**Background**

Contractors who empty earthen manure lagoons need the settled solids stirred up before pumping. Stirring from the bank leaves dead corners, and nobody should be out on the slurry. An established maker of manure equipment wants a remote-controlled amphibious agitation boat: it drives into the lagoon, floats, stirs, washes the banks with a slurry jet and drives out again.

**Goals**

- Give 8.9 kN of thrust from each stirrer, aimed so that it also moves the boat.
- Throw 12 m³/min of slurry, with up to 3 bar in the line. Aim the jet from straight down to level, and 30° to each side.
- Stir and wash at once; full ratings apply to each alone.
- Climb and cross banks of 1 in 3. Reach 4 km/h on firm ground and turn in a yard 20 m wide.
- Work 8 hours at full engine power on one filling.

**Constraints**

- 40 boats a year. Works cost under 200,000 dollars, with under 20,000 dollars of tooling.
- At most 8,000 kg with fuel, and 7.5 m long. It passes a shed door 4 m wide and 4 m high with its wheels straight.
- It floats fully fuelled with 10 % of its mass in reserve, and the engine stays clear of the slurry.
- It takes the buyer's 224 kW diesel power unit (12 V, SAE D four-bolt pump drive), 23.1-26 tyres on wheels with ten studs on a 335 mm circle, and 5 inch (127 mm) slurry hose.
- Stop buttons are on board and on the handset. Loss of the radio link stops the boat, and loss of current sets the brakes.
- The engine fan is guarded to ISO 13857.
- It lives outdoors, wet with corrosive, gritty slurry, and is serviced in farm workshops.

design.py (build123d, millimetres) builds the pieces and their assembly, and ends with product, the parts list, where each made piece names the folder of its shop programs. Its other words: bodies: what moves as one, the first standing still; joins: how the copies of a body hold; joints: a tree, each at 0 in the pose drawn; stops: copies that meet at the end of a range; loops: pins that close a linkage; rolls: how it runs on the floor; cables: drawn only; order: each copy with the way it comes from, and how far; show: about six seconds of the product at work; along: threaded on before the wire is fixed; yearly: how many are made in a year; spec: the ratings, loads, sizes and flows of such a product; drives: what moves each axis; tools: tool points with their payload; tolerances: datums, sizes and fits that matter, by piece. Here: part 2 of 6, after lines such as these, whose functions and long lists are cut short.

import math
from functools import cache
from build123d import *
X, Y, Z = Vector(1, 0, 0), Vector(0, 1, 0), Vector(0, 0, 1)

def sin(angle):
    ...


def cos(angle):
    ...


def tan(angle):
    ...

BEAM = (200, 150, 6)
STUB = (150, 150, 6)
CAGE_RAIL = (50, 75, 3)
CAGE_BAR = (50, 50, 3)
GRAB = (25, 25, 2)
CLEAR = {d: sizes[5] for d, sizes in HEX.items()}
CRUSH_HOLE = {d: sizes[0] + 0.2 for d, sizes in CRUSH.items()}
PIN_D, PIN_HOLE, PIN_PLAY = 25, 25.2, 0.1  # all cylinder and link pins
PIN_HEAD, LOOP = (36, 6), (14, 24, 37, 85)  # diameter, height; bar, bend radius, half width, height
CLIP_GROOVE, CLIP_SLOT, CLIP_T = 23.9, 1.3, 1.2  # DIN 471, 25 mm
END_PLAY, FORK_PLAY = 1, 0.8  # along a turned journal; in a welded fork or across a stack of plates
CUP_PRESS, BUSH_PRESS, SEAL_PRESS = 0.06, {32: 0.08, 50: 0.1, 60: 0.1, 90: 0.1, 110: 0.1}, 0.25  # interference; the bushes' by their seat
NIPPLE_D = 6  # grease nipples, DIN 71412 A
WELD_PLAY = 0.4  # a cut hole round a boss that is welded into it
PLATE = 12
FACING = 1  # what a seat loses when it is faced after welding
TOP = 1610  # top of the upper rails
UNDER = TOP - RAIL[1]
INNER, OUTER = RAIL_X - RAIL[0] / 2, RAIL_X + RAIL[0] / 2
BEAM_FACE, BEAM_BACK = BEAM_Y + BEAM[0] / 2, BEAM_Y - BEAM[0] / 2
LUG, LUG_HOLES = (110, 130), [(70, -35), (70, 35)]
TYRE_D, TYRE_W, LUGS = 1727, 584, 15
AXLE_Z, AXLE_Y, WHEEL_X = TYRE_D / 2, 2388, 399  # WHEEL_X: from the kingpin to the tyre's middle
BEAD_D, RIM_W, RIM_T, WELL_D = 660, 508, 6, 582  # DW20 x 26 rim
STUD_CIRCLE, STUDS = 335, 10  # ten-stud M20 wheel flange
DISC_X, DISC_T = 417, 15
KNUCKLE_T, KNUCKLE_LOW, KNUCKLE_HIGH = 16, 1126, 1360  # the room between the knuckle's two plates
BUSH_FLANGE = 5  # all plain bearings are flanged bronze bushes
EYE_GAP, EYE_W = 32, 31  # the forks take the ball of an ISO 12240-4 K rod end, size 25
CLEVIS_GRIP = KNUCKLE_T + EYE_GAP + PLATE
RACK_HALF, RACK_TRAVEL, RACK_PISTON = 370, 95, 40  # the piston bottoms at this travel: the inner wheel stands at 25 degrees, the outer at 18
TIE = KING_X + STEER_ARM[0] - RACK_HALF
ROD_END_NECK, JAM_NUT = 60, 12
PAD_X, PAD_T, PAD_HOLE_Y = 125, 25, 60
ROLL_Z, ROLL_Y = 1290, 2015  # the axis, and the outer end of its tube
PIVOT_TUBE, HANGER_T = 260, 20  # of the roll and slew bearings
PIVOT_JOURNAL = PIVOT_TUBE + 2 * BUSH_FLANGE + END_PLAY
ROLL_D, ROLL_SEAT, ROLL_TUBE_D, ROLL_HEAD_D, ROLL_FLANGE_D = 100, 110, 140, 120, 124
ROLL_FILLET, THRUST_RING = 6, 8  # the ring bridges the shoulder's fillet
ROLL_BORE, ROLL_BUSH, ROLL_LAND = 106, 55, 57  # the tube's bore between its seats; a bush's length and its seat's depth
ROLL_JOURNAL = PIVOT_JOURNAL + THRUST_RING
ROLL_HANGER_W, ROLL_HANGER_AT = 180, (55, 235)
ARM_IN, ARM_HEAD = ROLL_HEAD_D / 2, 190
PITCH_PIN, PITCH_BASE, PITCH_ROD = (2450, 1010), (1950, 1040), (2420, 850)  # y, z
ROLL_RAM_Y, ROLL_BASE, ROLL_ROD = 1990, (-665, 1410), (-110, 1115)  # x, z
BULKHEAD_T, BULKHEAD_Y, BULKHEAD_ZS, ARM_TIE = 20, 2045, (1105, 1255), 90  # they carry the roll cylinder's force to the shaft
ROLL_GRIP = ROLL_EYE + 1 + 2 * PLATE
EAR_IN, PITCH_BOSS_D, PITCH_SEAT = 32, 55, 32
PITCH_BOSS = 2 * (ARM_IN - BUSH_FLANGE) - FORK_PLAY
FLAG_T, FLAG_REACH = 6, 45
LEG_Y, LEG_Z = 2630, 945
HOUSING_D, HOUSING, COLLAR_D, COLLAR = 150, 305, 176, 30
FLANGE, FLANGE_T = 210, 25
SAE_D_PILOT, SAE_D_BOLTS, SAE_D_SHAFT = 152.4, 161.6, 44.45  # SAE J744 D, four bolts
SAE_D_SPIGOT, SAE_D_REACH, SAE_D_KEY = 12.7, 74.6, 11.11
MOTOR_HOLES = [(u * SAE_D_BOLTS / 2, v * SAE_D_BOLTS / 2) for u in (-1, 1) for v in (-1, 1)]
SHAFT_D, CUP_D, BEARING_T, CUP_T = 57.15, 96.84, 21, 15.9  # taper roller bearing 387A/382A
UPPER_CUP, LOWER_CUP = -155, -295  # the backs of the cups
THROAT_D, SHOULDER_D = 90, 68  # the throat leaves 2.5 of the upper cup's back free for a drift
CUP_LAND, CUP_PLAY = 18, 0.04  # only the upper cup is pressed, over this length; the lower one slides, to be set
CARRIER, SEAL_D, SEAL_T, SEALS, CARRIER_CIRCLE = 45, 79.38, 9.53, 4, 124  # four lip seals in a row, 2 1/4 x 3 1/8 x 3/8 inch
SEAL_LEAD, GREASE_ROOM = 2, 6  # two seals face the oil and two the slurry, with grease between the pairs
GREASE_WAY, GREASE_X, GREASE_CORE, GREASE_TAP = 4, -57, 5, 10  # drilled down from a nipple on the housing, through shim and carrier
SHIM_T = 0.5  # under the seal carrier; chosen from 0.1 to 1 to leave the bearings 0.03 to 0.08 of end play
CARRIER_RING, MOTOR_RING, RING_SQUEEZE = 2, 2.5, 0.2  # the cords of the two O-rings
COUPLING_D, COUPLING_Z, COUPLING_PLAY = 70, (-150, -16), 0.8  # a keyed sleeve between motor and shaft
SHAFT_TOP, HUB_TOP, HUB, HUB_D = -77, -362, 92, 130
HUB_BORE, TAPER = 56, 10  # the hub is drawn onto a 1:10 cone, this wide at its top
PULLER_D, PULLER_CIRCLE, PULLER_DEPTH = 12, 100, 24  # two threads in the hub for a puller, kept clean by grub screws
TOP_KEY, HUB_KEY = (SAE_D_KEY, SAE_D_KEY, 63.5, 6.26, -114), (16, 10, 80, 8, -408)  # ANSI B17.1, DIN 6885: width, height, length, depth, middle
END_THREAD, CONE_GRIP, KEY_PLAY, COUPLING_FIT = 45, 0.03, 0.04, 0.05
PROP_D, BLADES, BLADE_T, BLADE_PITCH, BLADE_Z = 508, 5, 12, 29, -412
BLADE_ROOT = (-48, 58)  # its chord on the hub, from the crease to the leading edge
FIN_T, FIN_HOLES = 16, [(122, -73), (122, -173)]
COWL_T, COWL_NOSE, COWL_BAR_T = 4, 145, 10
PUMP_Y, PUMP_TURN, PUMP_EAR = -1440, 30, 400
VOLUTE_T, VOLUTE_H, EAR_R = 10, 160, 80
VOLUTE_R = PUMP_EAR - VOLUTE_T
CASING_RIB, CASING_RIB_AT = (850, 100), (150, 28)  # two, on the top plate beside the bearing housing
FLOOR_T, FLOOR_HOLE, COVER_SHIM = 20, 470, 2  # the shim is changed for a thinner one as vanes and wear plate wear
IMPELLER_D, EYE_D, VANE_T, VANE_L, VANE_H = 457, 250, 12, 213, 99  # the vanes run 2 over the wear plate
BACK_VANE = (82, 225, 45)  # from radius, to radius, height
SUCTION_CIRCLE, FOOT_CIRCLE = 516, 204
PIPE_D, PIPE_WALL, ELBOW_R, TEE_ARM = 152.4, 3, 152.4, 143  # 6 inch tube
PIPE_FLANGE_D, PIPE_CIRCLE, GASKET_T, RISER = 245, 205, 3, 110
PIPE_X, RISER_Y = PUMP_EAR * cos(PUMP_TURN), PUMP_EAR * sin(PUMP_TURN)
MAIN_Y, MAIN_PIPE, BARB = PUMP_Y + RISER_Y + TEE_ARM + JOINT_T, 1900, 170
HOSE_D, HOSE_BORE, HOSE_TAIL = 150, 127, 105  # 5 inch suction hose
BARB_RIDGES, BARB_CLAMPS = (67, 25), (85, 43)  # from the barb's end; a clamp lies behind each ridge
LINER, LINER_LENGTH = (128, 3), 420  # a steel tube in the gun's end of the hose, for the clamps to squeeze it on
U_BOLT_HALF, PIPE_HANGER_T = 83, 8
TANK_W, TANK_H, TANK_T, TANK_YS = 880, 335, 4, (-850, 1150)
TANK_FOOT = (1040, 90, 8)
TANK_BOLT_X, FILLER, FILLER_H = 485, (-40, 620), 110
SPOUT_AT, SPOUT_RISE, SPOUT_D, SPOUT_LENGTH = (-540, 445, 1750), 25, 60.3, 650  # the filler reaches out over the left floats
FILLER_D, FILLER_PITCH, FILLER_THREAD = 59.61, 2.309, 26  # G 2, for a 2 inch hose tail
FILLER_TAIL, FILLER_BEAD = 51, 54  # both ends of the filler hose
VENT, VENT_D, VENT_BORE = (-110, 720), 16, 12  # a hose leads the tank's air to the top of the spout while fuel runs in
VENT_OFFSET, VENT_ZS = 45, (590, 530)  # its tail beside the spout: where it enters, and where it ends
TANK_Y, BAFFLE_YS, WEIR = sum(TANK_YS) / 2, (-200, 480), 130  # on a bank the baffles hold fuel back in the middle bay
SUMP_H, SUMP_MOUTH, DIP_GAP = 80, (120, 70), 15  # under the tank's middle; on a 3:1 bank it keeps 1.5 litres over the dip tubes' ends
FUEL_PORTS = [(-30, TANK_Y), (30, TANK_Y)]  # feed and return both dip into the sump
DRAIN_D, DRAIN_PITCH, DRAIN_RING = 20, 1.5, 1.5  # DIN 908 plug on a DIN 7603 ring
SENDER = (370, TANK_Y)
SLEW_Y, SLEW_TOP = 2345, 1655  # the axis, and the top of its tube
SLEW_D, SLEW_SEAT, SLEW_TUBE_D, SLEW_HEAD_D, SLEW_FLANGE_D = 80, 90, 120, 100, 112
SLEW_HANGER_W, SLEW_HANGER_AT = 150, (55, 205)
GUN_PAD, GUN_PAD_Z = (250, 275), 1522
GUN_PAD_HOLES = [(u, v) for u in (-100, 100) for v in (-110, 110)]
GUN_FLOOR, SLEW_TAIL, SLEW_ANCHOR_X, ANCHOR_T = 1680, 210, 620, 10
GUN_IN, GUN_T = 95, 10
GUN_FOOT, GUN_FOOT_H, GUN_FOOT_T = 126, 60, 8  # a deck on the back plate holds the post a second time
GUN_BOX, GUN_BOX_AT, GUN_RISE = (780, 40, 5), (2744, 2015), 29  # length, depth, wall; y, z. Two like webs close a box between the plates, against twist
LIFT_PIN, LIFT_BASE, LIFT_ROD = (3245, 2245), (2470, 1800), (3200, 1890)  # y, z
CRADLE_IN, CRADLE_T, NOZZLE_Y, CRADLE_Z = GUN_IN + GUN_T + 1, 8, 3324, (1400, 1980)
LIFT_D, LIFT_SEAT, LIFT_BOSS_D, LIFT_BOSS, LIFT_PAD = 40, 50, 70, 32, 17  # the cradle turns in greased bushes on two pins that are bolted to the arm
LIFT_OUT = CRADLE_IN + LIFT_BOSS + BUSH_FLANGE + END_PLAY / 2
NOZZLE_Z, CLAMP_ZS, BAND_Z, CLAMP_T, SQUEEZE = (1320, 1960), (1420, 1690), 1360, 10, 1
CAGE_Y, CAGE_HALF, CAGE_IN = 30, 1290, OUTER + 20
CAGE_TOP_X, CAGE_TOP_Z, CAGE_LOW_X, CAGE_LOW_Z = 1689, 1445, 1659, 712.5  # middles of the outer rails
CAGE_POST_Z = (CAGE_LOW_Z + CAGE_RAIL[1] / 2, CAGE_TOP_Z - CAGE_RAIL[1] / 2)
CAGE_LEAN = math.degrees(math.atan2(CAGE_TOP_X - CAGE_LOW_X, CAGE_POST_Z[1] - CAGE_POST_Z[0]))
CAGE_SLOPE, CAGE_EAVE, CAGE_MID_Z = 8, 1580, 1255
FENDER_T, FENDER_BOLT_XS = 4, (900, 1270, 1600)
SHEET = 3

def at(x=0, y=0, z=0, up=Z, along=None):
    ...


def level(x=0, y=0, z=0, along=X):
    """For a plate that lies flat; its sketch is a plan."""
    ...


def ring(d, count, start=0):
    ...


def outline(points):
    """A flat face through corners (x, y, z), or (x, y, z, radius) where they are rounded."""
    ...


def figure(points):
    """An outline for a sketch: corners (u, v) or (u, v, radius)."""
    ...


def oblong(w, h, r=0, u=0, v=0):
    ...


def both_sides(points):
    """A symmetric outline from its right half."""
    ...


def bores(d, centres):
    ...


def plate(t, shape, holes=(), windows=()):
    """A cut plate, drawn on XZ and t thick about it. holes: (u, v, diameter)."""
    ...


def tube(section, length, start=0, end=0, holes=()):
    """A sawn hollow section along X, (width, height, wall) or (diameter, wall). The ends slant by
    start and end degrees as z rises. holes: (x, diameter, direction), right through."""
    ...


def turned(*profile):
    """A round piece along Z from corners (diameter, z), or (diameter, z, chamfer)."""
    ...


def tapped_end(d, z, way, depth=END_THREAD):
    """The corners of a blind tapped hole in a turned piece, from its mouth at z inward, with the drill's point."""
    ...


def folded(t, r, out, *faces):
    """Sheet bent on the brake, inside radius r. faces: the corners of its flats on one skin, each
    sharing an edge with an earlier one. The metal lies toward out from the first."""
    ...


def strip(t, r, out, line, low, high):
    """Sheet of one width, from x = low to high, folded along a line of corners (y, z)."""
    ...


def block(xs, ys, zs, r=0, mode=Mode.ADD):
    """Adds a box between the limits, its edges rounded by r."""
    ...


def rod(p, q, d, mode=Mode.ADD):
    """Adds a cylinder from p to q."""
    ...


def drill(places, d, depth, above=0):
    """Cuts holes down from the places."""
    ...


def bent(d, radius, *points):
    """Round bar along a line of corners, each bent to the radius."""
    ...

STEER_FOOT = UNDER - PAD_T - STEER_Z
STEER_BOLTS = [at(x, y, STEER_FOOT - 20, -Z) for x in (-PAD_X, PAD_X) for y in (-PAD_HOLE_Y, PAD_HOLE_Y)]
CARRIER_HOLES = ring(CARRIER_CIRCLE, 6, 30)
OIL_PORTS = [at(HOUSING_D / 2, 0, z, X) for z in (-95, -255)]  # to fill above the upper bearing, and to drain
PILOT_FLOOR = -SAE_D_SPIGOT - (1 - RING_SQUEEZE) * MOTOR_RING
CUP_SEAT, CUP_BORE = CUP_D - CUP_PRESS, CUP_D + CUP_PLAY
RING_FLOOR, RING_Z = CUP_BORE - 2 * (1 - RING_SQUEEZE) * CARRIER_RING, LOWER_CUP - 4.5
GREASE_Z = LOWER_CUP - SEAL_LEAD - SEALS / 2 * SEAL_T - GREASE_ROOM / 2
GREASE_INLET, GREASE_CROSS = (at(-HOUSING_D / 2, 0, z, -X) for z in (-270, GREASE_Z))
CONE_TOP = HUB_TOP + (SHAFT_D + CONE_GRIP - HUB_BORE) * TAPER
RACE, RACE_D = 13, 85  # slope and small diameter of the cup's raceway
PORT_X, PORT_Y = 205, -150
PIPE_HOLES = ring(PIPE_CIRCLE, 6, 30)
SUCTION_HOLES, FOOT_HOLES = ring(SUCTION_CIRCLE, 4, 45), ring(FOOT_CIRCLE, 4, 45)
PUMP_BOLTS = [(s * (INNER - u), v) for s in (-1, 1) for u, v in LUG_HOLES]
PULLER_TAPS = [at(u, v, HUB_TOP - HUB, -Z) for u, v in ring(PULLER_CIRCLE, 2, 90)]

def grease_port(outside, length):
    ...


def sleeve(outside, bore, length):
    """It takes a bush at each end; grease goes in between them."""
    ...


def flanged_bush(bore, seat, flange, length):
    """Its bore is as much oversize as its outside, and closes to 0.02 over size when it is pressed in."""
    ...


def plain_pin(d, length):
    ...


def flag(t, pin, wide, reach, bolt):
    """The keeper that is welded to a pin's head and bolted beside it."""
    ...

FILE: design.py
def make_rim():
    half, inside = RIM_W / 2, 2 * RIM_T
    outer = [(BEAD_D + 56, half + 14), (BEAD_D + 50, half), (BEAD_D, half), (BEAD_D, half - 55), (BEAD_D - 34, half - 70), (BEAD_D - 34, half - 125), (WELL_D, half - 150)]
    inner = [(BEAD_D + 44, half + 16), (BEAD_D + 40, half + RIM_T), (BEAD_D - inside, half + RIM_T), (BEAD_D - inside, half - 52), (BEAD_D - 34 - inside, half - 67), (BEAD_D - 34 - inside, half - 122), (WELL_D - inside, half - 147)]
    windows = [[(r * cos(a + s), r * sin(a + s), 9) for r, s in ((203, -11), (256, -16), (256, 16), (203, 11))] for a in range(0, 360, 45)]
    with BuildPart() as part:
        add(turned(*outer, *[(d, -z) for d, z in outer[::-1]], *[(d, -z) for d, z in inner], *inner[::-1]))
        add(level(z=DISC_X + DISC_T / 2 - WHEEL_X) * plate(DISC_T, WELL_D - RIM_T, [(0, 0, 280.4)] + bores(CLEAR[20], ring(STUD_CIRCLE, STUDS)), windows))
        rod((WELL_D / 2 - 4, 0, 80), (WELL_D / 2 - 45, 0, 95), 12)  # valve stem
    return part.part


def make_tyre():
    """23.1-26 R-2 rice tyre, axis along Z."""
    bead, half, crown = BEAD_D / 2, RIM_W / 2, TYRE_D / 2
    outside = [(bead + 25, half), (400, 273), (500, 288), (620, 286), (712, 258), (760, 175), (783, 0)]
    inside = [(bead + 25, half - 30), (405, 250), (500, 268), (615, 263), (700, 237), (740, 165), (759, 0)]
    # Sections through a lug: z across the tread, degrees round, radius of its face, half width of face and root
    nose = [(z, turn, crown - 1, face, face + 20) for z, turn, face in ((-46, 0, 12), (-41, 0, 31), (-29, 0, 45), (-12, 0, 52), (6, 0.3, 50), (22, 1, 43), (38, 2.4, 33))]
    rows = nose + [(55, 4, crown - 1, 28, 54), (135, 8.5, crown - 9, 26, 58), (215, 12.5, crown - 26, 26, 64), (TYRE_W / 2, 15, crown - 55, 26, 72)]
    roots = [765] * len(nose) + [765, 750, 715, 610]
    with BuildPart() as part:
        with BuildSketch(Plane.XZ):
            with BuildLine():
                for skin in (outside, inside):
                    Spline(*skin, *[(r, -z) for r, z in skin[-2::-1]])
                for s in (1, -1):
                    Polyline((bead + 25, s * half), (bead, s * half), (bead, s * (half - 30)), (bead + 25, s * (half - 30)))
            make_face()
        revolve(axis=Axis.Z)
        lugs = []
        for side in (1, -1):
            sections = []
            for (z, turn, top, face, foot), root in zip(rows, roots):
                tuck = 22 * (z == TYRE_W / 2)  # the lug's end runs down into the sidewall
                flank = [(root, foot + 22, z - tuck), (0.6 * root + 0.4 * top, 0.6 * face + 0.4 * foot + 3, z - 0.6 * tuck), (top, face, z)]  # blended into the tread
                corners = [(r, -s, h) for r, s, h in flank] + flank[::-1]
                sections.append(Rot(0, 0, turn) * Wire.make_polygon([(r, s, side * h) for r, s, h in corners]))
            lug = Solid.make_loft(sections, ruled=True)
            lugs += [Rot(0, 0, (k + (side < 0) / 2) * 360 / LUGS) * lug for k in range(LUGS)]
        add(lugs)
    return part.part


# Cylinders and links


def make_steering_barrel():
    with BuildPart() as part:
        rod((-190, 0, 0), (190, 0, 0), 76)
        for s in (-1, 1):
            block((s * PAD_X - 35, s * PAD_X + 35), (-80, 80), (STEER_FOOT - 20, STEER_FOOT))
            block((s * PAD_X - 35, s * PAD_X + 35), (-40, 40), (0, STEER_FOOT))
            rod((s * 60, 0, 0), (s * 60, -52, 0), 26)  # ports
        rod(-X * (RACK_TRAVEL + RACK_PISTON / 2), X * (RACK_TRAVEL + RACK_PISTON / 2), 63, Mode.SUBTRACT)
        rod((-190, 0, 0), (190, 0, 0), 36.1, Mode.SUBTRACT)
        drill(STEER_BOLTS, CLEAR[16], 20)
    return part.part


def make_steering_rod():
    with BuildPart() as part:
        rod((45 - RACK_HALF, 0, 0), (RACK_HALF - 45, 0, 0), 36)
        rod(-X * RACK_PISTON / 2, X * RACK_PISTON / 2, 62.9)
        for s in (-1, 1):
            block((s * (RACK_HALF - 60), s * RACK_HALF), (-25, 25), (-CLEVIS_GRIP / 2, CLEVIS_GRIP / 2))
            rod((s * RACK_HALF, 0, -CLEVIS_GRIP / 2), (s * RACK_HALF, 0, CLEVIS_GRIP / 2), 50)
            block((s * (RACK_HALF - 36), s * (RACK_HALF + 30)), (-30, 30), (-EYE_GAP / 2, EYE_GAP / 2), mode=Mode.SUBTRACT)
            drill([at(s * RACK_HALF)], PIN_HOLE, 30, 30)
    return part.part


def make_cylinder_pad():
    return plate(PAD_T, oblong(80, 170, 10), bores(16, [(0, -PAD_HOLE_Y), (0, PAD_HOLE_Y)]))


def make_tie_rod():
    length = TIE - 2 * ROD_END_NECK
    return turned(*tapped_end(24, 0, 1)[::-1], (38, 0, 1), (38, length, 1), *tapped_end(24, length, -1))


def make_rod_end():
    # Its ball is drawn fast in the eye
    with BuildPart() as part:
        Sphere(42.86 / 2, rotation=(90, 0, 0))
        Box(60, EYE_W, 60, mode=Mode.INTERSECT)
        rod((0, -11, 0), (0, 11, 0), 60)
        rod((0, 0, 25), (0, 0, 94), 24)
        rod((0, -EYE_W, 0), (0, EYE_W, 0), PIN_D, Mode.SUBTRACT)
    return part.part


def ram_eye(x, width, way):
    rod((x, -width / 2, 0), (x, width / 2, 0), 48)
    block((x, x + way * 36), (-min(width, 30) / 2, min(width, 30) / 2), (-15, 15))
    rod((x, -width, 0), (x, width, 0), PIN_HOLE, Mode.SUBTRACT)


def make_ram_barrel(bore, stem, closed, stroke, eyes):
    """A welded cylinder along X from its base pin, which lies along Y. Its ports look down."""
    front = closed - 46
    with BuildPart() as part:
        rod((32, 0, 0), (front, 0, 0), bore + 12)
        chamfer(part.edges().filter_by(GeomType.CIRCLE), 3)
        for x in (62, front - 40):
            rod((x, 0, 0), (x, 0, -bore / 2 - 18), 24)
        ram_eye(0, eyes[0], 1)
        rod((60, 0, 0), (100 + stroke, 0, 0), bore, Mode.SUBTRACT)
        rod((60, 0, 0), (front, 0, 0), stem + 0.1, Mode.SUBTRACT)
    return part.part


def make_ram_rod(bore, stem, closed, stroke, eyes):
    """Its rod, drawn closed."""
    with BuildPart() as part:
        rod((60, 0, 0), (100, 0, 0), bore - 0.1)
        rod((60, 0, 0), (closed - 30, 0, 0), stem)
        ram_eye(closed, eyes[1], -1)
    return part.part


def headed_pin(grip):
    d, groove = PIN_D - PIN_PLAY, -grip - FORK_PLAY
    return turned((0, PIN_HEAD[1]), (*PIN_HEAD, 1), (PIN_HEAD[0], 0), (d, 0), (d, groove), (CLIP_GROOVE, groove), (CLIP_GROOVE, groove - CLIP_SLOT), (d, groove - CLIP_SLOT), (d, groove - 6, 1), (0, groove - 6))


def clipped_pin(grip):
    """A long pin with a circlip at each end."""
    d, slot = PIN_D - PIN_PLAY, FORK_PLAY + CLIP_SLOT
    end = [(d, FORK_PLAY), (CLIP_GROOVE, FORK_PLAY), (CLIP_GROOVE, slot), (d, slot), (d, FORK_PLAY + 6, 1), (0, FORK_PLAY + 6)]
    return turned(*end, *[(p[0], -grip - p[1], *p[2:]) for p in end[::-1]])


def make_clevis_pin():
    return headed_pin(CLEVIS_GRIP)


def make_roll_pin():
    return headed_pin(ROLL_GRIP)


def make_circlip():
    inner = CLIP_GROOVE / 2
    with BuildPart() as part:
        with BuildSketch():
            with Locations((-0.6, 0)):
                Circle(inner + 2.4)
            with Locations((inner + 1, 0)):
                Rectangle(6, 12.2)
            Circle(inner, mode=Mode.SUBTRACT)
            with Locations((inner, 0)):
                Rectangle(12, 4.2, mode=Mode.SUBTRACT)
            with Locations((inner + 2, 4.1), (inner + 2, -4.1)):
                Circle(1, mode=Mode.SUBTRACT)
        extrude(amount=CLIP_T)
    return part.part


# Gimbals


def make_roll_hanger():
    r = ROLL_HANGER_W / 2
    return plate(HANGER_T, both_sides([(r, -r, r - 1), (r, r - 20), (STUB[0] / 2, UNDER - ROLL_Z)]), [(0, 0, ROLL_TUBE_D + WELD_PLAY)])


def make_roll_tube():
    """It has a seat for a bush at each end; grease goes in between them."""
    inner = [(ROLL_SEAT, PIVOT_TUBE - ROLL_LAND), (ROLL_BORE, PIVOT_TUBE - ROLL_LAND), (ROLL_BORE, ROLL_LAND), (ROLL_SEAT, ROLL_LAND)]
    with BuildPart() as part:
        add(turned((ROLL_SEAT, 0, 1), (ROLL_TUBE_D, 0, 1), (ROLL_TUBE_D, PIVOT_TUBE, 1), (ROLL_SEAT, PIVOT_TUBE, 1), *inner))
        drill([grease_port(ROLL_TUBE_D, PIVOT_TUBE)], NIPPLE_D, ROLL_TUBE_D / 2, 1)
    return part.part


def make_roll_bush():
    return flanged_bush(ROLL_D, ROLL_SEAT, ROLL_FLANGE_D, ROLL_BUSH)


def pivot_shaft(d, journal, head_d, head):
    return turned((0, head), (head_d, head, 4), (head_d, 0), (d - PIN_PLAY, 0), (d - PIN_PLAY, -journal, 2), *tapped_end(20, -journal, 1))


def make_roll_shaft():
    with BuildPart() as part:
        add(pivot_shaft(ROLL_D, ROLL_JOURNAL, ROLL_HEAD_D, ARM_HEAD))
        shoulder = part.edges().filter_by(GeomType.CIRCLE).filter_by_position(Axis.Z, 0, 0)
        fillet(shoulder.sort_by(SortBy.RADIUS)[0], ROLL_FILLET)
    return part.part


def make_thrust_ring():
    """It lies between the shaft's shoulder and the front bush, its chamfer over the fillet."""
    return turned((ROLL_D + 0.2, 0, ROLL_FILLET), (ROLL_FLANGE_D, 0, 0.5), (ROLL_FLANGE_D, -THRUST_RING, 0.5), (ROLL_D + 0.2, -THRUST_RING, 0.5))


def make_roll_washer():
    return plate(PLATE, ROLL_FLANGE_D - 4, [(0, 0, CLEAR[20])])


def from_pitch_pin(points):
    return [(p[0] - PITCH_PIN[0], p[1] - PITCH_PIN[1], *p[2:]) for p in points]


def make_arm_plate():
    shape = [(2035, ROLL_Z + 10), (2200, ROLL_Z + 10, 15), (2215, 1262, 15), (2530, 1010, 48), (2445, 955, 50), (1905, 990, 40), (1905, 1110, 40), (2000, 1195, 20), (2035, 1195, 15)]
    holes = [(*PITCH_PIN, PIN_HOLE), (*PITCH_BASE, PIN_HOLE), (PITCH_PIN[0] - FLAG_REACH, PITCH_PIN[1], 8), (PITCH_BASE[0] + FLAG_REACH, PITCH_BASE[1], 8)]
    return plate(PLATE, from_pitch_pin(shape), from_pitch_pin(holes))


def make_arm_web():
    return plate(10, oblong(210, 2 * ARM_IN))


def make_arm_bulkhead():
    """Its origin is the roll axis; the shaft's head lies in its saddle."""
    low, high = (z - ROLL_Z for z in BULKHEAD_ZS)
    return plate(BULKHEAD_T, both_sides([(ARM_IN, low), (ARM_IN, high)]), [(0, 0, ROLL_HEAD_D + WELD_PLAY)])


def make_arm_tie():
    return plate(BULKHEAD_T, oblong(2 * ARM_IN, ARM_TIE))


def make_roll_lug():
    reach = -ROLL_ROD[0] - ARM_IN - PLATE
    return plate(PLATE, [(reach, -45), (reach, 62), (-32, 24, 30), (-32, -32, 25)], [(0, 0, PIN_HOLE)])


def make_rail_lug():
    return plate(PLATE, [(-52, UNDER - ROLL_BASE[1]), (-30, -30, 28), (30, -30, 28), (22, UNDER - ROLL_BASE[1])], [(0, 0, PIN_HOLE)])


def make_housing_ear():
    edge = LEG_Y - math.sqrt((HOUSING_D / 2) ** 2 - EAR_IN**2)
    under = LEG_Z - COLLAR - 4
    shape = [(edge, 715), (edge, under), (2515, under, 12), (2495, 1058, 44), (2408, 1052, 42), (2372, 825, 40)]
    return plate(PLATE, from_pitch_pin(shape), from_pitch_pin([(*PITCH_PIN, PITCH_BOSS_D + WELD_PLAY), (*PITCH_ROD, PIN_HOLE), (PITCH_ROD[0] + FLAG_REACH, PITCH_ROD[1], 8)]))


def make_pitch_boss():
    return sleeve(PITCH_BOSS_D, PITCH_SEAT, PITCH_BOSS)


def make_pitch_bush():
    return flanged_bush(PIN_D, PITCH_SEAT, 46, 30)


def make_arm_pin():
    return plain_pin(PIN_D, 2 * (ARM_IN + PLATE) + FLAG_T + 2)


def make_ear_pin():
    return plain_pin(PIN_D, 2 * (EAR_IN + PLATE) + FLAG_T + 2)


def make_pin_flag():
    return flag(FLAG_T, PIN_D, 42, FLAG_REACH, 8)


# Spindles and propellers


def make_bearing_housing():
    land = UPPER_CUP - CUP_LAND
    with BuildPart() as part:
        add(turned((SAE_D_PILOT, 0, 1), (COLLAR_D, 0, 1), (COLLAR_D, -COLLAR, 1), (HOUSING_D, -COLLAR), (HOUSING_D, -HOUSING, 1), (CUP_BORE, -HOUSING, 1), (CUP_BORE, land), (CUP_SEAT, land),
                   (CUP_SEAT, UPPER_CUP), (THROAT_D, UPPER_CUP), (THROAT_D, PILOT_FLOOR), (SAE_D_PILOT, PILOT_FLOOR)))
        drill([at(u, v, -HOUSING, -Z) for u, v in CARRIER_HOLES], 8, 20)
        drill([at(u, v, -HOUSING, -Z) for u, v in CARRIER_HOLES], 6.8, 25)
        drill(OIL_PORTS, 12, HOUSING_D / 2, 1)
        drill([GREASE_INLET], NIPPLE_D, GREASE_TAP, 1)
        drill([GREASE_INLET], GREASE_CORE, HOUSING_D / 2 + GREASE_X + 3)
        drill([at(GREASE_X, 0, -HOUSING, -Z)], GREASE_WAY, HOUSING + GREASE_INLET.origin.Z)
    return part.part


def make_motor_flange(t=FLANGE_T - FACING):
    return plate(t, oblong(FLANGE, FLANGE, 24), [(0, 0, COLLAR_D + WELD_PLAY)] + bores(CLEAR[20], MOTOR_HOLES))


def make_cowl_fin():
    return plate(FIN_T, [(HOUSING_D / 2, -215), (COWL_NOSE - 5, -195, 12), (COWL_NOSE - 5, -50, 12), (HOUSING_D / 2, -50)], bores(CLEAR[12], FIN_HOLES))


def make_seal_carrier():
    low, floor, face = -HOUSING - CARRIER, LOWER_CUP - SEAL_LEAD - SEALS * SEAL_T - GREASE_ROOM, -HOUSING - SHIM_T
    spigot, half = CUP_BORE - 0.08, 0.675 * CARRIER_RING
    groove = [(spigot, RING_Z + half), (RING_FLOOR, RING_Z + half), (RING_FLOOR, RING_Z - half), (spigot, RING_Z - half)]
    with BuildPart() as part:
        add(turned((SEAL_D, LOWER_CUP, 1), (spigot, LOWER_CUP, 1), *groove, (spigot, face), (HOUSING_D, face, 1), (HOUSING_D, low, 3), (SHAFT_D + 1, low, 0.5), (SHAFT_D + 1, floor), (SEAL_D, floor)))
        drill([at(u, v, -HOUSING) for u, v in CARRIER_HOLES], CLEAR[8], CARRIER)
        drill([GREASE_CROSS], NIPPLE_D, GREASE_TAP, 1)
        drill([GREASE_CROSS], GREASE_CORE, HOUSING_D / 2)
        drill([at(GREASE_X, 0, face)], GREASE_WAY, face - GREASE_Z)
    return part.part


def make_shim():
    return plate(SHIM_T, HOUSING_D - 2, [(0, 0, CUP_D + 0.6), (GREASE_X, 0, GREASE_CORE)] + bores(CLEAR[8], CARRIER_HOLES))


def o_ring(inside, cord):
    with BuildPart() as part:
        Torus((inside + cord) / 2, cord / 2)
    return part.part


def make_carrier_o_ring():
    return o_ring(RING_FLOOR, CARRIER_RING)


def make_motor_o_ring():
    return o_ring(147, MOTOR_RING)


def socket_plug(d, length):
    with BuildPart() as part:
        rod((0, 0, 0), (0, 0, -length), d)
        with BuildSketch():
            RegularPolygon(d / 4, 6, major_radius=False)
        extrude(amount=-d / 2, mode=Mode.SUBTRACT)
    return part.part


def make_oil_plug():
    return socket_plug(12, 12)


def make_grease_plug():
    return socket_plug(NIPPLE_D, 8)


def make_lip_seal():
    """Its open side, which holds pressure, is on top."""
    outside = SEAL_D + SEAL_PRESS
    return turned((outside, 0, 0.5), (outside, SEAL_T), (SEAL_D - 5, SEAL_T), (SEAL_D - 5, 2.5), (SHAFT_D + 6, 2.5), (SHAFT_D + 5, 8.5), (SHAFT_D + 2, 8.5), (SHAFT_D - 1, 6.5), (SHAFT_D - 1, 5.5), (SHAFT_D + 2, 0))


def make_bearing_cup():
    return turned((CUP_D, 0, 1), (CUP_D, CUP_T), (RACE_D + 2 * CUP_T * tan(RACE), CUP_T), (RACE_D, 0))


def make_bearing_cone():
    with BuildPart() as part:
        add(turned((SHAFT_D, 0.5), (69, 0.5), (69, 3), (67.5, 3), (75.5, 18.5), (82, 18.5), (82, BEARING_T), (SHAFT_D, BEARING_T)))
        axis = Vector(sin(RACE), 0, cos(RACE))
        foot = Vector(RACE_D / 2 - 4.55 / cos(RACE), 0, 0)
        add([Rot(0, 0, 20 * k) * Solid.make_cylinder(4.5, 13, Plane(foot + axis * 4.5, z_dir=axis)) for k in range(18)])
    return part.part


def key_seat(key, d):
    w, h, length, depth, middle = key
    return Plane((d / 2 - depth, 0, middle), x_dir=Z, z_dir=X)


def cone_at(z):
    return HUB_BORE + (z - HUB_TOP) / TAPER


def make_spindle_shaft():
    top, seat, end = SAE_D_SHAFT - COUPLING_FIT, SHAFT_D + CONE_GRIP, HUB_TOP - HUB + 2
    upper, lower = UPPER_CUP - BEARING_T, LOWER_CUP + BEARING_T

    def relief(d, z, way):
        """Run-out for the grinding wheel at a shoulder."""
        return [(d, z + 2.5 * way), (d - 0.7, z + 2.5 * way), (d - 0.7, z)][::way]

    with BuildPart() as part:
        add(turned((0, SHAFT_TOP), (top, SHAFT_TOP, 1), *relief(top, COUPLING_Z[0], 1), (seat, COUPLING_Z[0], 1), *relief(seat, upper, 1), (SHOULDER_D, upper, 0.5), (SHOULDER_D, lower, 0.5),
                   *relief(seat, lower, -1), (seat, CONE_TOP), (cone_at(end), end, 1), *tapped_end(20, end, 1)))
        for key, d in ((TOP_KEY, SAE_D_SHAFT), (HUB_KEY, HUB_BORE)):
            with BuildSketch(key_seat(key, d)):
                SlotOverall(key[2], key[0])
            extrude(amount=key[1], mode=Mode.SUBTRACT)
    return part.part


def make_key(key, d):
    with BuildPart() as part:
        with BuildSketch(key_seat(key, d)):
            SlotOverall(key[2], key[0])
        extrude(amount=key[1])
    return part.part


def keyway_to(key, d):
    return d / 2 - key[3] + key[1] + 0.3


def keyed_sleeve(outside, bore, zs, key, narrow=None):
    with BuildPart() as part:
        add(turned((narrow or bore, zs[0], 0.5), (outside, zs[0], 1), (outside, zs[1], 1), (bore, zs[1], 0.5)))
        block((0, keyway_to(key, bore)), (-(key[0] + KEY_PLAY) / 2, (key[0] + KEY_PLAY) / 2), zs, mode=Mode.SUBTRACT)
    return part.part


def make_coupling():
    return keyed_sleeve(COUPLING_D, SAE_D_SHAFT, COUPLING_Z, TOP_KEY)


def make_hub():
    with BuildPart() as part:
        add(keyed_sleeve(HUB_D, HUB_BORE, (HUB_TOP - HUB, HUB_TOP), HUB_KEY, cone_at(HUB_TOP - HUB)))
        drill(PULLER_TAPS, PULLER_D, PULLER_DEPTH)
        drill(PULLER_TAPS, 10.3, PULLER_DEPTH + 5)
    return part.part


def make_hub_grub_screw():
    return socket_plug(PULLER_D, 12)


def make_hub_washer():
    return plate(PLATE, 80, [(0, 0, CLEAR[20])])


def make_blade():
    """X runs outward from the shaft, Y toward the leading edge; the trailing strip is cupped by one bend."""
    (crease, lead), tip, heel, cup, r = BLADE_ROOT, PROP_D / 2, 72, 14, 2 * BLADE_T
    hinge = Axis((0, crease, -BLADE_T / 2 - r), X)

    def root(y):
        """Where the pitched plate stands 0.15 off the hub."""
        across = max(abs(y) * cos(BLADE_PITCH) - BLADE_T / 2 * sin(BLADE_PITCH), 0)
        return math.sqrt((HUB_D / 2 + 0.15) ** 2 - across**2), y

    with BuildPart() as part:
        with BuildSketch(Plane.XY.offset(-BLADE_T / 2)):
            with BuildLine():
                ThreePointArc(root(crease), root(crease / 2), root(-3))
                Line(root(-3), root(3))
                ThreePointArc(root(3), root(lead / 2), root(lead))
                ThreePointArc(root(lead), (100, 80), (165, 84))
                ThreePointArc((165, 84), (228, 34), (tip - 4, crease))
                Line((tip - 4, crease), root(crease))
            make_face()
        extrude(amount=BLADE_T)
        with BuildSketch(Plane.XZ.offset(-crease)) as section:
            with Locations(((tip - 4 + heel) / 2, 0)):
                Rectangle(tip - 4 - heel, BLADE_T)
        revolve(section.sketch, hinge, cup)
        flap = outline([(heel, crease, 0), (tip - 4, crease, 0), (tip - 20, crease - 38, 0, 14), (150, crease - 48, 0, 120)])
        extrude(flap.rotate(hinge, cup), amount=BLADE_T / 2, both=True)
    return part.part


def make_motor_case():
    """Axial piston motor, 160 cm3; its high-pressure ports turn inboard."""
    with BuildPart() as part:
        with BuildSketch():
            RectangleRounded(FLANGE - 6, FLANGE - 6, 22)
        extrude(amount=FLANGE_T)
        add(turned((0, -SAE_D_SPIGOT), (SAE_D_PILOT - 0.05, -SAE_D_SPIGOT, 1), (SAE_D_PILOT - 0.05, 1), (156, 1), (156, 70), (164, 80), (164, 165, 8), (0, 165)))
        block((-105, 105), (-62, 45), (160, 240), 10)
        for s in (-1, 1):
            add(bent(42, 30, (s * 100, -35, 195), (s * PORT_X, -35, 195), (s * PORT_X, PORT_Y, 195)))
        rod((0, 0, -13), (0, 0, 40), 55.1, Mode.SUBTRACT)
        rod((0, 0, 40), (0, 0, 150), 120, Mode.SUBTRACT)
        drill([at(u, v, FLANGE_T) for u, v in MOTOR_HOLES], CLEAR[20], FLANGE_T)
    return part.part


def make_motor_shaft():
    d, collar = SAE_D_SHAFT - COUPLING_FIT, COUPLING_Z[1] + COUPLING_PLAY
    with BuildPart() as part:
        add(turned((0, -SAE_D_REACH), (d, -SAE_D_REACH, 1), (d, collar), (55, collar), (55, 40.2), (118, 40.2), (118, 149.8), (0, 149.8)))
        block((10, keyway_to(TOP_KEY, SAE_D_SHAFT) - 0.3), (-SAE_D_KEY / 2, SAE_D_KEY / 2), (2 - SAE_D_REACH, COUPLING_Z[1] - 1))
    return part.part


def cowl_corners(s):
    """Top and foot of the nose, top and foot of the wing, and the peak."""
    return (s * 22, COWL_NOSE, 271), (s * 22, COWL_NOSE, 52), (s * 288, -68, 325), (s * 288, -68, 205), (s * 22, -65, 388)


def make_cowl_face():
    right, left = cowl_corners(1), cowl_corners(-1)
    return folded(COWL_T, 5, Y, [right[0], right[1], left[1], left[0]], *[[c[0], c[1], c[3], c[2]] for c in (right, left)])


def make_cowl_roof():
    right, left = cowl_corners(1), cowl_corners(-1)
    return folded(COWL_T, 5, Z, [right[0], right[4], left[4], left[0]], *[[c[0], c[4], c[2]] for c in (right, left)])


def make_cowl_bar():
    return plate(COWL_BAR_T, [(FLANGE / 2 + 2, -200, 8), (COWL_NOSE, -200, 8), (COWL_NOSE, 150), (COWL_NOSE - 15, 150), (FLANGE / 2 + 2, 60)], bores(CLEAR[12], FIN_HOLES))


# Slurry pump, pipe and fuel tank


def casing_plate(t, opening, holes, arms=False):
    """The outline of the double volute, a little outside its walls."""
    ear, centre = Vector(PIPE_X, RISER_Y), Vector(PUMP_EAR + EAR_R - VOLUTE_R, 20).rotate(Axis.Z, PUMP_TURN)
    with BuildPart() as part:
        with BuildSketch(Plane.XZ):
            with Locations(centre, -centre):
                Circle(VOLUTE_R + 24)
            if arms:
                RectangleRounded(2 * (INNER - 25), LUG[1], 20)
            with Locations(ear, -ear):
                Circle(EAR_R + 36)
                if not arms:
                    Circle(PIPE_D / 2 - PIPE_WALL, mode=Mode.SUBTRACT)
            for u, v, d in [(0, 0, opening), *holes]:
                with Locations((u, v)):
                    Circle(d / 2, mode=Mode.SUBTRACT)
        extrude(amount=t / 2, both=True)
    return part.part


def make_casing_top():
    return casing_plate(PLATE, HOUSING_D + 1, bores(12, FOOT_HOLES))


def make_casing_bottom():
    return casing_plate(FLOOR_T, FLOOR_HOLE, bores(12, SUCTION_HOLES) + bores(CLEAR[16], PUMP_BOLTS), arms=True)


def make_volute_wall():
    """Half of the wall, rolled: it runs from the cutwater round the impeller and round one outlet."""
    outer, t = PUMP_EAR + EAR_R, VOLUTE_T
    start, end = outer - 2 * VOLUTE_R, PUMP_EAR - EAR_R
    with BuildPart() as part:
        with BuildSketch():
            with BuildLine():
                for d in (0, t):
                    Line((start - d, -30), (start - d, 20))
                    ThreePointArc((start - d, 20), (outer - VOLUTE_R, 20 + VOLUTE_R + d), (outer + d, 20))
                    Line((outer + d, 20), (outer + d, 0))
                    ThreePointArc((outer + d, 0), (PUMP_EAR, -EAR_R - d), (end - d, 0))
                    Line((end - d, 0), (end - d, 30))
                Line((start, -30), (start - t, -30))
                Line((end, 30), (end - t, 30))
            make_face()
        extrude(amount=VOLUTE_H)
    return part.part


def make_casing_rib():
    length, high = CASING_RIB
    return plate(PLATE, both_sides([(length / 2, 0), (length / 2, 30), (length / 5, high, 100)]))


def suction_ring(t, opening):
    return plate(t, SUCTION_CIRCLE + 44, [(0, 0, opening)] + bores(CLEAR[12], SUCTION_HOLES))


def make_suction_cover():
    """The wear plate is welded to it in the step of the eye."""
    return suction_ring(PLATE, EYE_D + 30)


def make_suction_shim():
    return suction_ring(COVER_SHIM, FLOOR_HOLE)


def make_wear_plate():
    """It fills the opening in the casing's floor, close under the vanes."""
    return plate(FLOOR_T, FLOOR_HOLE - 3, [(0, 0, EYE_D)])


def make_pump_foot():
    return plate(PLATE, FOOT_CIRCLE + 36, [(0, 0, HOUSING_D + WELD_PLAY)] + bores(CLEAR[12], FOOT_HOLES))


def make_impeller_disc():
    return plate(PLATE, IMPELLER_D, [(0, 0, HUB_D + WELD_PLAY)])


def make_impeller_vane():
    return plate(VANE_T, [(0, 0), (VANE_L, 0), (VANE_L, -VANE_H, 5), (90, -VANE_H, 60), (0, -60, 5)])


def make_back_vane():
    """It whirls the slurry behind the disc, which takes the pump's pressure off the seals."""
    inner, outer, high = BACK_VANE
    return plate(VANE_T, [(inner, 0), (outer, 0), (outer, high, 5), (inner, high, 15)])


def make_riser():
    return tube((PIPE_D, PIPE_WALL), RISER)


def make_link_pipe():
    return tube((PIPE_D, PIPE_WALL), 2 * RISER_Y - ELBOW_R - TEE_ARM)


def make_cross_pipe():
    return tube((PIPE_D, PIPE_WALL), 2 * PIPE_X - ELBOW_R - TEE_ARM)


def make_main_pipe():
    return tube((PIPE_D, PIPE_WALL), MAIN_PIPE)


def pipe_ring(t):
    return plate(t, PIPE_FLANGE_D, [(0, 0, PIPE_D - 2 * PIPE_WALL)] + bores(CLEAR[12], PIPE_HOLES))


def make_pipe_flange():
    return pipe_ring(PLATE)


def make_pipe_gasket():
    return pipe_ring(GASKET_T)


def make_elbow():
    with BuildPart() as part:
        with BuildSketch():
            Circle(PIPE_D / 2)
            Circle(PIPE_D / 2 - PIPE_WALL, mode=Mode.SUBTRACT)
        revolve(axis=Axis((ELBOW_R, 0, 0), Y), revolution_arc=90)
    return part.part


def make_tee():
    with BuildPart() as part:
        for d, mode in ((PIPE_D, Mode.ADD), (PIPE_D - 2 * PIPE_WALL, Mode.SUBTRACT)):
            rod((0, -TEE_ARM, 0), (0, TEE_ARM, 0), d, mode)
            rod((0, 0, 0), (TEE_ARM, 0, 0), d - 0.4, mode)
    return part.part


def make_hose_barb():
    first, last = (BARB - s for s in BARB_RIDGES)
    ridges = [(HOSE_BORE, first), (HOSE_BORE + 3, first), (HOSE_BORE, first + 10), (HOSE_BORE, last), (HOSE_BORE + 3, last), (HOSE_BORE - 2, BARB)]
    return turned((PIPE_D, 0), (PIPE_D, 10), (HOSE_BORE, 60), *ridges, (HOSE_BORE - 10, BARB), (HOSE_BORE - 10, 58), (PIPE_D - 2 * PIPE_WALL, 0))


def make_hose_tail():
    return turned((HOSE_BORE, 0), (HOSE_D, 0), (HOSE_D, HOSE_TAIL), (HOSE_BORE, HOSE_TAIL))


def make_barb_clamp():
    """A band with its drawing bolt on top; it sinks into the hose."""
    bore, lift = HOSE_D - 2 * SQUEEZE, HOSE_D / 2 + 9
    with BuildPart() as part:
        add(turned((bore, -13), (HOSE_D + 2, -13), (HOSE_D + 2, 13), (bore, 13)))
        for y in (-18, 18):
            rod((lift - 2, y, -13), (lift - 2, y, 13), 18)
        rod((lift, -40, 0), (lift, 40, 0), 8)
    return part.part


def make_u_bolt():
    top, low = PIPE_D / 2 + PIPE_HANGER_T + 25, PIPE_D / 2 + 6
    with BuildPart() as part:
        with BuildLine() as path:
            Line((-U_BOLT_HALF, 0, top), (-U_BOLT_HALF, 0, U_BOLT_HALF - low))
            ThreePointArc((-U_BOLT_HALF, 0, U_BOLT_HALF - low), (0, 0, -low), (U_BOLT_HALF, 0, U_BOLT_HALF - low))
            Line((U_BOLT_HALF, 0, U_BOLT_HALF - low), (U_BOLT_HALF, 0, top))
        with BuildSketch(Plane((-U_BOLT_HALF, 0, top))):
            Circle(6)
        sweep(path=path.line)
    return part.part


def make_tank_trough():
    half, length = TANK_W / 2, TANK_YS[1] - TANK_YS[0]
    with BuildPart() as part:
        add(strip(TANK_T, 6, Y, [(-half, TANK_H), (-half, 0), (half, 0), (half, TANK_H)], 0, length))
        with BuildSketch():
            with Locations((length / 2, 0)):
                RectangleRounded(*SUMP_MOUTH[::-1], 20)
        extrude(amount=TANK_T, mode=Mode.SUBTRACT)
    return part.part

def make_tank_lid():
    holes = [(x, y - TANK_Y, FILLER_D - 2 * SHEET) for x, y in (FILLER, SENDER)] + [(x, y - TANK_Y, 20.2) for x, y in (*FUEL_PORTS, VENT)]
    return plate(TANK_T, oblong(TANK_W, TANK_YS[1] - TANK_YS[0]), holes)


def make_tank_end():
    half = TANK_W / 2 - TANK_T
    return plate(TANK_T, both_sides([(half, TANK_T, 6.5), (half, TANK_H)]))


def make_tank_baffle():
    """A weir, with two small notches for the last fuel and two for the air."""
    half = TANK_W / 2 - TANK_T
    notch = [(185, TANK_T), (190, TANK_T + 15), (210, TANK_T + 15), (215, TANK_T)]
    shape = both_sides([*notch, (half, TANK_T, 6.5), (half, TANK_H - 20), (half - 20, TANK_H)])
    return plate(TANK_T, shape, windows=[oblong(200, 180, 50, u, WEIR + 90) for u in (-260, 0, 260)])


def make_tank_sump():
    return tube(BEAM, SUMP_H)


def make_sump_floor():
    return plate(PLATE, oblong(BEAM[0] - 4, BEAM[1] - 4, 10), [(0, 0, DRAIN_D)])


def make_drain_screw():
    with BuildPart() as part:
        add(turned((0, 4), (25, 4, 0.5), (25, 0), (DRAIN_D, 0), (DRAIN_D, -14, 1), (0, -14)))
        with BuildSketch(Plane.XY.offset(4)):
            RegularPolygon(5, 6, major_radius=False)
        extrude(amount=-7.5, mode=Mode.SUBTRACT)
    return part.part


def make_drain_ring():
    return turned((DRAIN_D + 0.2, 0), (24, 0), (24, DRAIN_RING), (DRAIN_D + 0.2, DRAIN_RING))


def make_fuel_sender():
    """A float runs on its stem; it is screwed in like the filler neck."""
    end = 20 - TANK_H
    with BuildPart() as part:
        add(turned((0, 62), (46, 62, 4), (46, FILLER_THREAD + 8), (FILLER_D, FILLER_THREAD + 8), (FILLER_D, 0, 1), (14, 0), (14, -60), (44, -60, 6), (44, -100, 6), (14, -100), (14, end, 2), (0, end)))
        with BuildSketch(Plane.XY.offset(FILLER_THREAD + 8)):
            RegularPolygon(32.5, 6, major_radius=False)
        extrude(amount=14)
    return part.part


def make_tank_foot():
    return plate(TANK_FOOT[2], oblong(*TANK_FOOT[:2], 15), bores(CLEAR[12], [(-TANK_BOLT_X, 0), (TANK_BOLT_X, 0)]))


def make_filler_flange():
    return turned((FILLER_D, 0), (88, 0), (88, 5), (74, 8), (74, FILLER_THREAD + 4, 1), (FILLER_D, FILLER_THREAD + 4))


def bead(z, way):
    """The corners of a fuel hose's tail, from its end at z."""
    return [(FILLER_TAIL - 1, z), (FILLER_BEAD, z + 7 * way), (FILLER_TAIL, z + 10 * way)]


def make_filler_neck():
    """A hose tail; it is screwed in, with sealant, when the tank is in the frame."""
    return turned((42, 0), (FILLER_D, 0), (FILLER_D, FILLER_THREAD + 20, 2), (FILLER_TAIL, FILLER_THREAD + 20), *bead(FILLER_H, -1)[::-1], (42, FILLER_H))


def make_filler_spout():
    """With its vented cap and the vent hose's tail; its lower end is swaged down to a tail for the filler hose."""
    top, bore, throat = SPOUT_LENGTH, SPOUT_D - 2 * SHEET, FILLER_TAIL - 2 * SHEET
    tail = [(SPOUT_D, 80), (FILLER_TAIL, 64), *bead(0, 1)[::-1], (throat, 0), (throat, 64), (bore, 80)]
    vent = [(bore / 2 - 2, 0, VENT_ZS[0]), (VENT_OFFSET, 0, VENT_ZS[0]), (VENT_OFFSET, 0, VENT_ZS[1])]
    with BuildPart() as part:
        add(turned((0, top + 14), (80, top + 14, 4), (80, top - 20, 1), (SPOUT_D, top - 20), *tail, (bore, top), (0, top)))
        add(bent(VENT_D, 14, *vent))
        add(bent(VENT_BORE, 14, *vent), mode=Mode.SUBTRACT)
    return part.part


def make_fuel_port():
    end = DIP_GAP - SUMP_H - TANK_H - TANK_T
    return turned((10, 30), (16, 30, 1), (16, 12), (30, 12, 1), (30, 0), (20, 0), (20, -20), (14, -20), (14, end), (10, end))


def make_vent_port():
    return turned((VENT_BORE, 30), (VENT_D, 30, 1), (VENT_D, 12), (30, 12, 1), (30, 0), (20, 0), (20, -TANK_T), (VENT_BORE, -TANK_T))


# Gun


def make_gun_pad():
    return plate(PLATE, oblong(*GUN_PAD, 20), bores(CLEAR[16], GUN_PAD_HOLES))


def make_slew_hanger():
    r = SLEW_HANGER_W / 2
    return plate(HANGER_T, both_sides([(r, -r, r - 1), (r, SLEW_Y - BEAM_FACE - 2 * PLATE)]), [(0, 0, SLEW_TUBE_D + WELD_PLAY)])


def make_slew_tube():
    return sleeve(SLEW_TUBE_D, SLEW_SEAT, PIVOT_TUBE)


def make_slew_bush():
    return flanged_bush(SLEW_D, SLEW_SEAT, SLEW_FLANGE_D, 60)


def make_slew_washer():
    return plate(PLATE, SLEW_FLANGE_D - 4, [(0, 0, CLEAR[20])])


def make_slew_post():
    return pivot_shaft(SLEW_D, PIVOT_JOURNAL, SLEW_HEAD_D, GUN_FLOOR + GUN_FOOT_H + 2 * GUN_FOOT_T - SLEW_TOP - BUSH_FLANGE)


def make_gun_base():
    half = GUN_IN + GUN_T + 8
    return plate(KNUCKLE_T, both_sides([(27, -SLEW_TAIL - 30, 22), (45, -110, 30), (half, -72, 10), (half, 140, 10)]), [(0, 0, SLEW_HEAD_D + WELD_PLAY), (0, -SLEW_TAIL, PIN_HOLE)])


def from_slew(points):
    return [(p[0] - SLEW_Y, p[1] - GUN_FLOOR, *p[2:]) for p in points]


def make_gun_plate():
    shape = [(2280, GUN_FLOOR), (2478, GUN_FLOOR), (2530, 1738, 60), (3180, 2075, 60), (3310, 2262, 50), (3235, 2318, 50), (2345, 1830, 60), (2280, 1745, 20)]
    slots = [[(2530, 1800, 8), (2760, 1920, 8), (2790, 1990, 8), (2560, 1868, 8)], [(2820, 1955, 8), (3090, 2098, 8), (3125, 2172, 8), (2850, 2024, 8)]]
    return plate(GUN_T, from_slew(shape), from_slew([(*LIFT_PIN, LIFT_D + 0.2), (*LIFT_BASE, PIN_HOLE)]), [from_slew(slot) for slot in slots])


def make_gun_web():
    """Half of the box, about its middle. Its lip stands on the other half; all seams are welded tight."""
    length, depth, t = GUN_BOX
    return strip(t, 2 * t, -Z, [(-length / 2 - t, depth / 2), (length / 2, depth / 2), (length / 2, t - depth / 2)], -GUN_IN, GUN_IN)


def make_gun_back():
    return plate(GUN_FOOT_T, oblong(2 * GUN_IN, GUN_FOOT_H, v=GUN_FOOT_H / 2))


def make_gun_deck():
    return plate(GUN_FOOT_T, oblong(2 * GUN_IN, GUN_FOOT), [(0, 0, SLEW_HEAD_D + WELD_PLAY)])


def make_anchor_cheek():
    """It stands across beam and rail; its origin is under the pin."""
    high = GUN_FLOOR - KNUCKLE_T - TOP
    return plate(ANCHOR_T, [(-60, 0), (98, 0), (98, high), (-10, high)])


def make_anchor_plate():
    return plate(KNUCKLE_T, oblong(142, 70, 22, u=41), [(0, 0, PIN_HOLE)])


def make_cradle():
    """Its origin is the middle of the lift pins."""
    def corners(x, points):
        return [(x, p[0] - LIFT_PIN[0], p[1] - LIFT_PIN[1], *p[2:]) for p in points]

    low, high = CRADLE_Z
    face_y, ridge = NOZZLE_Y + HOSE_D / 2, CRADLE_IN - HOSE_D / 2
    face, edge = [(face_y, low), (face_y, high)], [(NOZZLE_Y, low), (NOZZLE_Y, high)]
    side = [(3310, 2150, 80), (3290, 2300, 45), (3195, 2300, 45), (3158, 1870, 45), (3248, 1755, 30), (3248, low + 25, 15)]
    flats = [corners(ridge, face) + corners(-ridge, face[::-1])]
    flats += [corners(s * ridge, face) + corners(s * CRADLE_IN, edge[::-1]) for s in (1, -1)]
    flats += [corners(s * CRADLE_IN, edge + side) for s in (1, -1)]
    with BuildPart() as part:
        add(folded(CRADLE_T, 12, Y, *flats))
        for s in (1, -1):
            middle = corners(s * (ridge + CRADLE_IN) / 2, [((face_y + NOZZLE_Y) / 2, 0)])[0]
            with BuildSketch(Plane(middle, x_dir=Z, z_dir=(s, 1, 0))):
                for end, way in ((low, 1), (high, -1)):  # windows, pointed toward the ends
                    add(figure([(end + way * u, s * v, 6) for u, v in ((30, -24), (258, -24), (258, 24), (78, 24))][::way * s]))
                with Locations(*[(z, s * 16.5) for z in CLAMP_ZS]):  # for the U-bolts
                    RectangleRounded(16, 28, 5)
            extrude(amount=2 * CRADLE_T, both=True, mode=Mode.SUBTRACT)
        for _, y, z, d in corners(0, [(*LIFT_PIN, LIFT_BOSS_D + WELD_PLAY), (*LIFT_ROD, PIN_HOLE)]):
            rod((-2 * CRADLE_IN, y, z), (2 * CRADLE_IN, y, z), d, Mode.SUBTRACT)
    return part.part


def make_clamp_bar():
    return plate(CLAMP_T, oblong(2 * U_BOLT_HALF + 36, 36, 15), bores(CLEAR[12], [(-U_BOLT_HALF, 0), (U_BOLT_HALF, 0)]))


def make_hose_mouth():
    return turned((HOSE_BORE, 0), (HOSE_D, 0), (HOSE_D, NOZZLE_Z[1] - NOZZLE_Z[0]), (HOSE_BORE, NOZZLE_Z[1] - NOZZLE_Z[0]))


def make_hose_liner():
    return tube(LINER, LINER_LENGTH)


def make_lift_pad(bore=16):
    """It is welded inside the gun plate, and rounded off toward the hose."""
    return turned((bore, 0), (LIFT_BOSS_D, 0, 1), (LIFT_BOSS_D, LIFT_PAD, 6), (bore, LIFT_PAD))


def make_lift_pin(bore=CLEAR[16]):
    """It stands in the gun plate's hole; its bolt draws it against the pad."""
    d, length = LIFT_D - PIN_PLAY, LIFT_OUT - GUN_IN
    return turned((bore, 0), (d, 0, 1), (d, length, 1), (bore, length))


def make_lift_boss():
    return sleeve(LIFT_BOSS_D, LIFT_SEAT, LIFT_BOSS)


def make_lift_bush():
    middle = -LIFT_BOSS / 2
    with BuildPart() as part:
        add(flanged_bush(LIFT_D, LIFT_SEAT, 58, 30))
        rod((0, 0, middle - 3), (0, 0, middle + 3), LIFT_D + 2, Mode.SUBTRACT)  # grease groove
        drill([at(LIFT_SEAT / 2, 0, middle, X)], GREASE_WAY, LIFT_SEAT / 2, 1)
    return part.part


def make_lift_base_pin():
    return clipped_pin(2 * (GUN_IN + GUN_T))


def make_lift_rod_pin():
    return clipped_pin(2 * (CRADLE_IN + CRADLE_T))


# Cages, floats and fenders


def cage_wall(z):
    """The middle of the leaning outer wall at that height."""
    return CAGE_LOW_X + (z - CAGE_POST_Z[0]) * tan(CAGE_LEAN)


def cage_eave(x):
    """The middle of the sloping top bar."""
    return CAGE_EAVE - (x - CAGE_IN) * tan(CAGE_SLOPE)


def make_cage_rail():
    return tube(CAGE_RAIL, 2 * CAGE_HALF)


def make_cage_rail_cap():
    return plate(SHEET, oblong(CAGE_RAIL[0] - 2, CAGE_RAIL[1] - 2, 5))


def make_cage_rail_bung():
    """It lies flush in the top rail's end, under the fender."""
    w, h, wall = CAGE_RAIL
    return plate(SHEET, oblong(w - 2 * wall - 0.2, h - 2 * wall - 0.2, wall))


def make_grab_cap():
    return plate(SHEET, oblong(GRAB[0] - 2, GRAB[1] - 2, 3))


def make_cage_corner_post():
    return tube(CAGE_BAR, (CAGE_POST_Z[1] - CAGE_POST_Z[0]) / cos(CAGE_LEAN), CAGE_LEAN, CAGE_LEAN)


def make_cage_inner_post():
    return tube(CAGE_BAR, cage_eave(CAGE_IN + CAGE_BAR[0] / 2) - CAGE_BAR[1] / 2 / cos(CAGE_SLOPE) - CAGE_POST_Z[0], 0, -CAGE_SLOPE)


def make_cage_top_bar():
    holes = [((x - CAGE_IN) / cos(CAGE_SLOPE), CRUSH_HOLE[10], Y) for x in FENDER_BOLT_XS]
    return tube(CAGE_BAR, (CAGE_TOP_X - CAGE_RAIL[0] / 2 - CAGE_IN) / cos(CAGE_SLOPE), -CAGE_SLOPE, -CAGE_SLOPE, holes)


def make_cage_middle_bar():
    return tube(CAGE_BAR, cage_wall(CAGE_MID_Z) - CAGE_BAR[1] / 2 / cos(CAGE_LEAN) - CAGE_IN - CAGE_BAR[0], 0, CAGE_LEAN)


def make_cage_bottom_bar():
    return tube(CAGE_RAIL, CAGE_LOW_X - CAGE_RAIL[0] / 2 - CAGE_IN)
